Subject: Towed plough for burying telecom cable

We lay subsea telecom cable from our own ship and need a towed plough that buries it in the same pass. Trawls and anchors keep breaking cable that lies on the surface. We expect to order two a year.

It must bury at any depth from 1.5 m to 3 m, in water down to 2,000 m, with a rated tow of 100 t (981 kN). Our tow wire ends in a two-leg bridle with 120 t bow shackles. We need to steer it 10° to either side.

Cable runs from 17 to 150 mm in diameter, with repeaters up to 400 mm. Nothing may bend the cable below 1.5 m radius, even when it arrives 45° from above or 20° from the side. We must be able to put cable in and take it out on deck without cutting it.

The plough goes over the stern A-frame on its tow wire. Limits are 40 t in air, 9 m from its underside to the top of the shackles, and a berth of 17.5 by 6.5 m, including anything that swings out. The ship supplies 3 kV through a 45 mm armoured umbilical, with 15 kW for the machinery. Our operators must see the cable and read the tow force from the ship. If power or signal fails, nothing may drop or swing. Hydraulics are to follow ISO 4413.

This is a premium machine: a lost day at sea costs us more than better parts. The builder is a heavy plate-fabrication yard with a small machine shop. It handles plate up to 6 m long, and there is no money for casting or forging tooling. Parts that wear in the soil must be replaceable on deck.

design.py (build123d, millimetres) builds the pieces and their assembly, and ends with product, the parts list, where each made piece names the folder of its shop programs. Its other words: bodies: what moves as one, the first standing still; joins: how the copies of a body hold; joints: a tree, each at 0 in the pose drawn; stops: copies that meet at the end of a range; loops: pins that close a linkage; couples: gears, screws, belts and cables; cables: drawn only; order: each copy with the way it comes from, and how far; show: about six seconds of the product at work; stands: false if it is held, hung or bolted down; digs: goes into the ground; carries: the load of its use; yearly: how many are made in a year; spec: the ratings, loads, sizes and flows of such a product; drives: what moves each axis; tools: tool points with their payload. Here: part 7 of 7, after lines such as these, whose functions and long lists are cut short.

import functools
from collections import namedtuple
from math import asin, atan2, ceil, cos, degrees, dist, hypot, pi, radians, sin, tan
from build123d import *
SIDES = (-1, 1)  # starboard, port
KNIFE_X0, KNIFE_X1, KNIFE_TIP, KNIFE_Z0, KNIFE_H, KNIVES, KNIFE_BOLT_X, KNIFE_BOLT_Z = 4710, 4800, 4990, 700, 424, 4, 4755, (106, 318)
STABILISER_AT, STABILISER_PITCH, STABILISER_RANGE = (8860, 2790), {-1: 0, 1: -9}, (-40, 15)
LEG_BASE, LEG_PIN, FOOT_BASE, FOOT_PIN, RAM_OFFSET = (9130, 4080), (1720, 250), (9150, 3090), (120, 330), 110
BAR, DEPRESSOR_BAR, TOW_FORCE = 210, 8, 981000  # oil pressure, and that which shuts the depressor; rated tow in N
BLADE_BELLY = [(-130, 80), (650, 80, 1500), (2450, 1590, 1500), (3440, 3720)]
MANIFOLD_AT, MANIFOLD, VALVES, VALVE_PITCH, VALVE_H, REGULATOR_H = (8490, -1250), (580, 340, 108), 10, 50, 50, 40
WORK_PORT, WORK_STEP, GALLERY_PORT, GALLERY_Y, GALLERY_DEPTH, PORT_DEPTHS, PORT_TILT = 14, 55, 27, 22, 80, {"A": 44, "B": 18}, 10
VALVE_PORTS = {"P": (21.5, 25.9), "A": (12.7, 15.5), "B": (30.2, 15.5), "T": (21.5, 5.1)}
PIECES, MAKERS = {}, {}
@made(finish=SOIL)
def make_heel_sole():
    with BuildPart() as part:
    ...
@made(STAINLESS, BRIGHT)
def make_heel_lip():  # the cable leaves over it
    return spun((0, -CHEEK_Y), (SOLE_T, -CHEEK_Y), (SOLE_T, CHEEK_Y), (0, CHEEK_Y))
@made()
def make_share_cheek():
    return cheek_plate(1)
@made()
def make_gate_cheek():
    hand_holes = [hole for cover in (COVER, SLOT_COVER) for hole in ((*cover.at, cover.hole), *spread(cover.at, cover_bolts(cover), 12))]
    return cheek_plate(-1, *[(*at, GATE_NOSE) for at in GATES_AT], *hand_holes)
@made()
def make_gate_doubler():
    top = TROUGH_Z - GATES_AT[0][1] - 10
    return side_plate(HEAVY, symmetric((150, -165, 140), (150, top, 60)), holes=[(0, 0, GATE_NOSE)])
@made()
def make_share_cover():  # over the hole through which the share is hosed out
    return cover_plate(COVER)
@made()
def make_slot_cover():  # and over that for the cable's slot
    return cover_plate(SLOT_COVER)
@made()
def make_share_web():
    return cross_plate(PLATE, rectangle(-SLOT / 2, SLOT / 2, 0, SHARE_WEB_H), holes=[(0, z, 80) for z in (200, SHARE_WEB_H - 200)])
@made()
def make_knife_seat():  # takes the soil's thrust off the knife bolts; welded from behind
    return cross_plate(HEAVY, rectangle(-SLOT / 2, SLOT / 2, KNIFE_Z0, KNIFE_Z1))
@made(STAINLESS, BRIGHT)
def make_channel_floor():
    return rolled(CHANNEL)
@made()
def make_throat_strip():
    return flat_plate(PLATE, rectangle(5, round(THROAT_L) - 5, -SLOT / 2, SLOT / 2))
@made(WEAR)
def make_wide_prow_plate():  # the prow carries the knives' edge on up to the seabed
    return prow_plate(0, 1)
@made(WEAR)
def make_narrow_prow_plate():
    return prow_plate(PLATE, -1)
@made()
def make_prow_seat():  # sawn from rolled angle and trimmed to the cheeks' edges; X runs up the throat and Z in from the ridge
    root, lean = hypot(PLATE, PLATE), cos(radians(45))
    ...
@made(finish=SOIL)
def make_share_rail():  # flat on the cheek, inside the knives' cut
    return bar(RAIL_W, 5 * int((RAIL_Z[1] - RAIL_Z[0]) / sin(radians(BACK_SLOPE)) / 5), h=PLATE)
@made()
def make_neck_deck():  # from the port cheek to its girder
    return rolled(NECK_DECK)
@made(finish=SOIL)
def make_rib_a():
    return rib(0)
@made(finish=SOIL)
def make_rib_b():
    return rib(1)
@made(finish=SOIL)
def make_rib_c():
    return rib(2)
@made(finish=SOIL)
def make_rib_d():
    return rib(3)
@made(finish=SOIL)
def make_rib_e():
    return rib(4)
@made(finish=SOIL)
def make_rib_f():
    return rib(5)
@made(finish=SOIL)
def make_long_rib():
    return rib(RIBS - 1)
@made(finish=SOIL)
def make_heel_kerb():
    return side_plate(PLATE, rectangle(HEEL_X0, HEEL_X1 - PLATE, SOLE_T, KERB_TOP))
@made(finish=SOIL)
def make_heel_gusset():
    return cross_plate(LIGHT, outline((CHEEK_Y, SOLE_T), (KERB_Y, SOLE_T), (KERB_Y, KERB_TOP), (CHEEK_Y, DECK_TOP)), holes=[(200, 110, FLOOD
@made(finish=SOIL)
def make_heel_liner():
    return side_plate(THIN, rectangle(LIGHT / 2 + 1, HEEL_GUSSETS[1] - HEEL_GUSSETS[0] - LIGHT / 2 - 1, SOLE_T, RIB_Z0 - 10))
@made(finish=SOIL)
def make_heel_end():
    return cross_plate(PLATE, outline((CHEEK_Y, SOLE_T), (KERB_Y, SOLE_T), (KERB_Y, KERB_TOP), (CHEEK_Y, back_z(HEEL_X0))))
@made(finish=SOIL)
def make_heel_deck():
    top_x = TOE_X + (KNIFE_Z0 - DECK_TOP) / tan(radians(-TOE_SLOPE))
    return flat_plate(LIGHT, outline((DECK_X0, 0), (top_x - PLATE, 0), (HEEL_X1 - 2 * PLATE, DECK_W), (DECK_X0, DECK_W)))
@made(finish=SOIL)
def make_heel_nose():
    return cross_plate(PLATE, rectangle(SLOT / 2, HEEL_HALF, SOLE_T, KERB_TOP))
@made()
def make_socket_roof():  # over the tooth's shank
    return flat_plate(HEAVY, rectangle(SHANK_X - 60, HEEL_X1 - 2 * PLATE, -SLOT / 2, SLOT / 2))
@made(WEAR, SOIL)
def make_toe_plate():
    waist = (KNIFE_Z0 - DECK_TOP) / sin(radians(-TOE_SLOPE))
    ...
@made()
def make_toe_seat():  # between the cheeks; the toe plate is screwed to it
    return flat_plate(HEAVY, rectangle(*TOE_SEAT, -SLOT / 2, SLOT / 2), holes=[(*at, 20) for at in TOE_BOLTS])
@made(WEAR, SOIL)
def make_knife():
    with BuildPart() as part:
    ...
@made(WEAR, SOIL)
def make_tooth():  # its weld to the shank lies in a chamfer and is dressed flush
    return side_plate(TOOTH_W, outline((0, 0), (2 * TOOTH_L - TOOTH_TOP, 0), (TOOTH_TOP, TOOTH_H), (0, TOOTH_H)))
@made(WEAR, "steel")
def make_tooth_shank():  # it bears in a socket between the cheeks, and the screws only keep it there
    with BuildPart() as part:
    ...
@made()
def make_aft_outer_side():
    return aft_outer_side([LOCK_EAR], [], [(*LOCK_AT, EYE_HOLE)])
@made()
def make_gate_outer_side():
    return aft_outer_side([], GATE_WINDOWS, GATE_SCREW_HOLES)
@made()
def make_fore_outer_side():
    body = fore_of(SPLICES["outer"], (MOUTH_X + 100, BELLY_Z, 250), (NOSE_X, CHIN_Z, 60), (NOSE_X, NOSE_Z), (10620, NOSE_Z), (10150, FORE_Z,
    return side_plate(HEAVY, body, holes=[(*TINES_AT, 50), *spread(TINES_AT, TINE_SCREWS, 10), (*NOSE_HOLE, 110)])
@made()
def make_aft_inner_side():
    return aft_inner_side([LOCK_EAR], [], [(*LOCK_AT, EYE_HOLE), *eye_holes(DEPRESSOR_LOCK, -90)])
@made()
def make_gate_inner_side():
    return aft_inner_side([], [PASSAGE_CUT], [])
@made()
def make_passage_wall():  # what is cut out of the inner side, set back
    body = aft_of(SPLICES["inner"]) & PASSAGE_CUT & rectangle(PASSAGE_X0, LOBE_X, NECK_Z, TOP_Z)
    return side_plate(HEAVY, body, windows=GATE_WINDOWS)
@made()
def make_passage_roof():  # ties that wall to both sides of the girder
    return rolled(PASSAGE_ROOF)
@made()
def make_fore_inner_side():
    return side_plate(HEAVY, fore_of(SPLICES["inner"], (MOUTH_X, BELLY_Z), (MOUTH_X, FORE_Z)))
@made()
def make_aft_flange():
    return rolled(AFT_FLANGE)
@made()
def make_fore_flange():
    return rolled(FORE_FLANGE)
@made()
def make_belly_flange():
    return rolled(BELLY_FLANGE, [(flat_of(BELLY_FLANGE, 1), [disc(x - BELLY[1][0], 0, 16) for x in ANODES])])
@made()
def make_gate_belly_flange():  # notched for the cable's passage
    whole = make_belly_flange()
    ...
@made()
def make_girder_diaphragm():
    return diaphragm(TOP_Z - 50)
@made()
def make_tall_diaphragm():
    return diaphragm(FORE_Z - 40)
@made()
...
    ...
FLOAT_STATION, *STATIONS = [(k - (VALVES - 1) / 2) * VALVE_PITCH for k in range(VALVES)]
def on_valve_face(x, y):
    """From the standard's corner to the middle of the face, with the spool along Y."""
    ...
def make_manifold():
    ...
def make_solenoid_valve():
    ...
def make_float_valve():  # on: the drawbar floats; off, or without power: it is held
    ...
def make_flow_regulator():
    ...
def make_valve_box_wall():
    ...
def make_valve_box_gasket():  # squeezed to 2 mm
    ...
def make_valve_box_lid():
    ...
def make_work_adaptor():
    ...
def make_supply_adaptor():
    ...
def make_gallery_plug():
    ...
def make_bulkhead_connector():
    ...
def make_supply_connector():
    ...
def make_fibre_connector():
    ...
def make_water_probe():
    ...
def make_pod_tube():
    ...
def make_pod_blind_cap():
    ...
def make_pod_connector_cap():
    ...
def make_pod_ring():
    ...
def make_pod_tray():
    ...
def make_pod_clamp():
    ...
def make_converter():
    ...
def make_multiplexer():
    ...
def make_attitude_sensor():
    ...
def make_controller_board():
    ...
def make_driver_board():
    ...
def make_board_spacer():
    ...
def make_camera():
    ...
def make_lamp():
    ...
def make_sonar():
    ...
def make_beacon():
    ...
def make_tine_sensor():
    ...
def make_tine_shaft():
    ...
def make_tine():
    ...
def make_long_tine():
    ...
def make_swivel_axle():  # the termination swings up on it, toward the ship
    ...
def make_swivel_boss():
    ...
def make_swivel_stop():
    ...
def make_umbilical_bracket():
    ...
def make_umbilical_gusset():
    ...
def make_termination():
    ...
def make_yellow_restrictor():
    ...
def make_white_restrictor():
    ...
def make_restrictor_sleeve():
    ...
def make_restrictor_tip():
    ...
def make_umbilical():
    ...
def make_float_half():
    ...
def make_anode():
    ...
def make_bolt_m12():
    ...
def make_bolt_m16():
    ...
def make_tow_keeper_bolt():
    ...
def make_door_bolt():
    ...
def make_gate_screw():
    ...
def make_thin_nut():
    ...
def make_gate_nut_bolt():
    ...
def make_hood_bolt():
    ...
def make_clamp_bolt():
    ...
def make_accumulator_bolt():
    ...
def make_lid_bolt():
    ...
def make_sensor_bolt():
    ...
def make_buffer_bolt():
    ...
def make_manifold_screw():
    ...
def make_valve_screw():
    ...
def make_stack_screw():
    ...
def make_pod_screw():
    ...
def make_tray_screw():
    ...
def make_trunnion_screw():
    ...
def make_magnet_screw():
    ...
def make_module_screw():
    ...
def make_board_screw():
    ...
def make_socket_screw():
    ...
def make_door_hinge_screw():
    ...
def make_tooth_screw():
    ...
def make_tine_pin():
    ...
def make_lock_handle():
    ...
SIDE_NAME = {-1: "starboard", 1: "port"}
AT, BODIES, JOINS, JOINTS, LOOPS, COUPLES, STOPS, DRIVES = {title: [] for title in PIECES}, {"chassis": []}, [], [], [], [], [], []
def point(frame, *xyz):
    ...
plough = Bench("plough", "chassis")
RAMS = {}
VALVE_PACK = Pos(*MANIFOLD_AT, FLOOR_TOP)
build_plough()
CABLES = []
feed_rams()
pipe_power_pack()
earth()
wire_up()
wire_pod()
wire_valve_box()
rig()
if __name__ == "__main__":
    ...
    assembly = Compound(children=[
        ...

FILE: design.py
        *[at * make_hood_strap() for at in AT["Hood strap"]],  # Hood strap
        *[at * make_fender_hoop() for at in AT["Fender hoop"]],  # Fender hoop
        *[at * make_side_rail() for at in AT["Side rail"]],  # Side rail
        *[at * make_grab_handle() for at in AT["Grab handle"]],  # Grab handle
        *[at * make_pad_eye() for at in AT["Pad eye"]],  # Pad eye
        *[at * make_small_pad_eye() for at in AT["Small pad eye"]],  # Small pad eye
        *[at * make_hole_collar() for at in AT["Hole collar"]],  # Hole collar
        *[at * make_motor() for at in AT["Motor"]],  # Motor
        *[at * make_pump() for at in AT["Pump"]],  # Pump
        *[at * make_check_valve() for at in AT["Check valve"]],  # Check valve
        *[at * make_filter() for at in AT["Filter"]],  # Filter
        *[at * make_compensator() for at in AT["Compensator"]],  # Compensator
        *[at * make_small_compensator() for at in AT["Small compensator"]],  # Small compensator
        *[at * make_accumulator() for at in AT["Accumulator"]],  # Accumulator
        *[at * make_safety_block() for at in AT["Safety block"]],  # Safety block
        *[at * make_transformer() for at in AT["Transformer"]],  # Transformer
        *[at * make_junction_box() for at in AT["Junction box"]],  # Junction box
        *[at * make_manifold() for at in AT["Manifold"]],  # Manifold
        *[at * make_solenoid_valve() for at in AT["Solenoid valve"]],  # Solenoid valve
        *[at * make_float_valve() for at in AT["Float valve"]],  # Float valve
        *[at * make_flow_regulator() for at in AT["Flow regulator"]],  # Flow regulator
        *[at * make_valve_box_wall() for at in AT["Valve box wall"]],  # Valve box wall
        *[at * make_valve_box_gasket() for at in AT["Valve box gasket"]],  # Valve box gasket
        *[at * make_valve_box_lid() for at in AT["Valve box lid"]],  # Valve box lid
        *[at * make_work_adaptor() for at in AT["Work adaptor"]],  # Work adaptor
        *[at * make_supply_adaptor() for at in AT["Supply adaptor"]],  # Supply adaptor
        *[at * make_gallery_plug() for at in AT["Gallery plug"]],  # Gallery plug
        *[at * make_bulkhead_connector() for at in AT["Bulkhead connector"]],  # Bulkhead connector
        *[at * make_supply_connector() for at in AT["Supply connector"]],  # Supply connector
        *[at * make_fibre_connector() for at in AT["Fibre connector"]],  # Fibre connector
        *[at * make_water_probe() for at in AT["Water probe"]],  # Water probe
        *[at * make_pod_tube() for at in AT["Pod tube"]],  # Pod tube
        *[at * make_pod_blind_cap() for at in AT["Pod blind cap"]],  # Pod blind cap
        *[at * make_pod_connector_cap() for at in AT["Pod connector cap"]],  # Pod connector cap
        *[at * make_pod_ring() for at in AT["Pod ring"]],  # Pod ring
        *[at * make_pod_tray() for at in AT["Pod tray"]],  # Pod tray
        *[at * make_pod_clamp() for at in AT["Pod clamp"]],  # Pod clamp
        *[at * make_converter() for at in AT["Converter"]],  # Converter
        *[at * make_multiplexer() for at in AT["Multiplexer"]],  # Multiplexer
        *[at * make_attitude_sensor() for at in AT["Attitude sensor"]],  # Attitude sensor
        *[at * make_controller_board() for at in AT["Controller board"]],  # Controller board
        *[at * make_driver_board() for at in AT["Driver board"]],  # Driver board
        *[at * make_board_spacer() for at in AT["Board spacer"]],  # Board spacer
        *[at * make_camera() for at in AT["Camera"]],  # Camera
        *[at * make_lamp() for at in AT["Lamp"]],  # Lamp
        *[at * make_sonar() for at in AT["Sonar"]],  # Sonar
        *[at * make_beacon() for at in AT["Beacon"]],  # Beacon
        *[at * make_tine_sensor() for at in AT["Tine sensor"]],  # Tine sensor
        *[at * make_tine_shaft() for at in AT["Tine shaft"]],  # Tine shaft
        *[at * make_tine() for at in AT["Tine"]],  # Tine
        *[at * make_long_tine() for at in AT["Long tine"]],  # Long tine
        *[at * make_swivel_axle() for at in AT["Swivel axle"]],  # Swivel axle
        *[at * make_swivel_boss() for at in AT["Swivel boss"]],  # Swivel boss
        *[at * make_swivel_stop() for at in AT["Swivel stop"]],  # Swivel stop
        *[at * make_umbilical_bracket() for at in AT["Umbilical bracket"]],  # Umbilical bracket
        *[at * make_umbilical_gusset() for at in AT["Umbilical gusset"]],  # Umbilical gusset
        *[at * make_termination() for at in AT["Termination"]],  # Termination
        *[at * make_yellow_restrictor() for at in AT["Yellow restrictor"]],  # Yellow restrictor
        *[at * make_white_restrictor() for at in AT["White restrictor"]],  # White restrictor
        *[at * make_restrictor_sleeve() for at in AT["Restrictor sleeve"]],  # Restrictor sleeve
        *[at * make_restrictor_tip() for at in AT["Restrictor tip"]],  # Restrictor tip
        *[at * make_umbilical() for at in AT["Umbilical"]],  # Umbilical
        *[at * make_float_half() for at in AT["Float half"]],  # Float half
        *[at * make_anode() for at in AT["Anode"]],  # Anode
        *[at * make_bolt_m12() for at in AT["Bolt m12"]],  # Bolt m12
        *[at * make_bolt_m16() for at in AT["Bolt m16"]],  # Bolt m16
        *[at * make_tow_keeper_bolt() for at in AT["Tow keeper bolt"]],  # Tow keeper bolt
        *[at * make_door_bolt() for at in AT["Door bolt"]],  # Door bolt
        *[at * make_gate_screw() for at in AT["Gate screw"]],  # Gate screw
        *[at * make_thin_nut() for at in AT["Thin nut"]],  # Thin nut
        *[at * make_gate_nut_bolt() for at in AT["Gate nut bolt"]],  # Gate nut bolt
        *[at * make_hood_bolt() for at in AT["Hood bolt"]],  # Hood bolt
        *[at * make_clamp_bolt() for at in AT["Clamp bolt"]],  # Clamp bolt
        *[at * make_accumulator_bolt() for at in AT["Accumulator bolt"]],  # Accumulator bolt
        *[at * make_lid_bolt() for at in AT["Lid bolt"]],  # Lid bolt
        *[at * make_sensor_bolt() for at in AT["Sensor bolt"]],  # Sensor bolt
        *[at * make_buffer_bolt() for at in AT["Buffer bolt"]],  # Buffer bolt
        *[at * make_manifold_screw() for at in AT["Manifold screw"]],  # Manifold screw
        *[at * make_valve_screw() for at in AT["Valve screw"]],  # Valve screw
        *[at * make_stack_screw() for at in AT["Stack screw"]],  # Stack screw
        *[at * make_pod_screw() for at in AT["Pod screw"]],  # Pod screw
        *[at * make_tray_screw() for at in AT["Tray screw"]],  # Tray screw
        *[at * make_trunnion_screw() for at in AT["Trunnion screw"]],  # Trunnion screw
        *[at * make_magnet_screw() for at in AT["Magnet screw"]],  # Magnet screw
        *[at * make_module_screw() for at in AT["Module screw"]],  # Module screw
        *[at * make_board_screw() for at in AT["Board screw"]],  # Board screw
        *[at * make_socket_screw() for at in AT["Socket screw"]],  # Socket screw
        *[at * make_door_hinge_screw() for at in AT["Door hinge screw"]],  # Door hinge screw
        *[at * make_tooth_screw() for at in AT["Tooth screw"]],  # Tooth screw
        *[at * make_tine_pin() for at in AT["Tine pin"]],  # Tine pin
        *[at * make_lock_handle() for at in AT["Lock handle"]],  # Lock handle
    ])


def stroke(name, angle):
    """The move of the cylinder that sets an axis to this angle."""
    ram = RAMS[name].ram
    return {f"{name} stroke": round(ram.span(angle) - ram.drawn, 1)}


def skids(leg, foot):
    foot_stroke = round(dist(FOOT_BASE, foot_pin(leg, foot)) - FOOT_RAM.drawn, 1)
    return {joint: value for side in SIDE_NAME.values() for joint, value in {**stroke(f"{side} leg", leg), f"{side} foot stroke": foot_stroke}.items()}


def stabilisers(angles):
    return {joint: value for s, side in SIDE_NAME.items() for joint, value in stroke(f"{side} stabiliser", angles[s]).items()}


KNIFE_COPIES = [f"Knife-{k + 1}" for k in range(KNIVES)]

product = {
    "name": "Subsea cable plough, 3 m burial",
    "yearly": 2,

    "pieces": PIECES,
    "bodies": BODIES,
    "joins": JOINS,
    "joints": JOINTS,
    "loops": LOOPS,
    "couples": COUPLES,
    "stops": STOPS,
    "drives": DRIVES,
    # Supply rails:
    #   3 kV three-phase, 4 A: ship, umbilical, termination, junction box with fuses, 24 mm cable to the pump motor.
    #     The stop buttons and the insulation monitor open the contactor on the ship.
    #   3 kV instrument pair, 0.3 A: junction box, 18 mm cable, transformer; 230 V 2.5 A from there by a 14 mm cable to the pod.
    #   24 V, 20 A: converter in the pod. Controller board 11.5 A, of which 4.5 A go by a 14 mm cable to the driver board in the valve box.
    #   5 V: a step-down module on the controller board; a linear regulator on the driver board, whose parts are solid or potted, since they stand in oil at sea pressure.
    #   Oil, 30 l/min at 210 bar and 61 l/min under 100 bar: pump, check valve, pressure filter, manifold; back by the return filter to the compensators.
    #     The accumulator hangs on the filter through its safety block. That block, the pump's case, the depressor and the drawbar have their own tank hoses.
    # Drivers and inputs:
    #   19 valve coils, 0.33 A each, 10 on at most: a MOSFET and a diode each on the driver board, behind its stop MOSFET, which opens when the link is lost.
    #     The valves then centre and vent the pilot lines: the holding valves shut, and every cylinder is held. Two 18 mm hoses run from the manifold to each cylinder.
    #   11 stroke sensors and the water probe, each with fused 24 V, ground and 4-20 mA: driver board, one 10 mm lead each through the valve box lid.
    #   3 load pins, 2 tine sensors and the oil levels of tank, motor and valve box, three wires each: controller board, 10 mm leads from the pod's moulded break-outs.
    #   3 lamps, 1.7 A each: relay on the controller board. 3 cameras, sonar and beacon: fused 24 V, and the multiplexer, whose fibre goes to the junction box.
    "cables": CABLES,
    "order": plough.steps,
    "stands": False,
    "digs": ["Heel sole-1", "Share cheek-1", "Gate cheek-1", "Tooth-1", *KNIFE_COPIES],
    "tools": [{"on": "Depressor liner-1", "at": [0, 0, BLADE_BELLY[0][1]], "payload_kg": 500}],  # a repeater that bears on the depressor's tail
    "show": [
        {"move": {**stroke("starboard drawbar", -70), **skids(-20, 32.5), **stroke("depressor", -35), "swivel": 65}, "seconds": 1.8},
        {"move": {**stroke("depressor", 0), "rear tine": 15, "front tine": 20}, "seconds": 0.9},
        {"move": {**skids(20, -7.5), **stabilisers({s: -27 for s in SIDES})}, "seconds": 1.6},  # graded in to 2.6 m; deeper, in soft ground, the skid brackets run in the soil
        {"move": stroke("starboard steering", 11), "seconds": 0.6},
        {"move": stroke("starboard steering", -11), "seconds": 0.9},
        {"move": {**stroke("starboard steering", 0), **stroke("starboard drawbar", 0), **skids(0, 0), **stabilisers(STABILISER_PITCH), "rear tine": 0, "front tine": 0, "swivel": 0}, "seconds": 1.6},
    ],
    "carries": [{"on": KNIFE_COPIES, "newtons": TOW_FORCE, "way": [-1, 0, 0]}],
    "spec": {"grams": 32000000, "ip": 68, "volts": 3000, "watts": 15000,
             "loads": [{"in": RAMS[name].by[0], "bar": BAR} for name in ("starboard leg", "starboard foot")],
             "flows": [{"of": "oil", "bar": BAR, "bore": 6, "in": point(VALVE_PACK, MANIFOLD[0] / 2 + 40, GALLERY_Y, MANIFOLD[2] - GALLERY_DEPTH),
                        "out": point(VALVE_PACK * Pos(STATIONS[0], 0, MANIFOLD[2] + REGULATOR_H), *on_valve_face(*VALVE_PORTS["P"]), 10)}]},
}
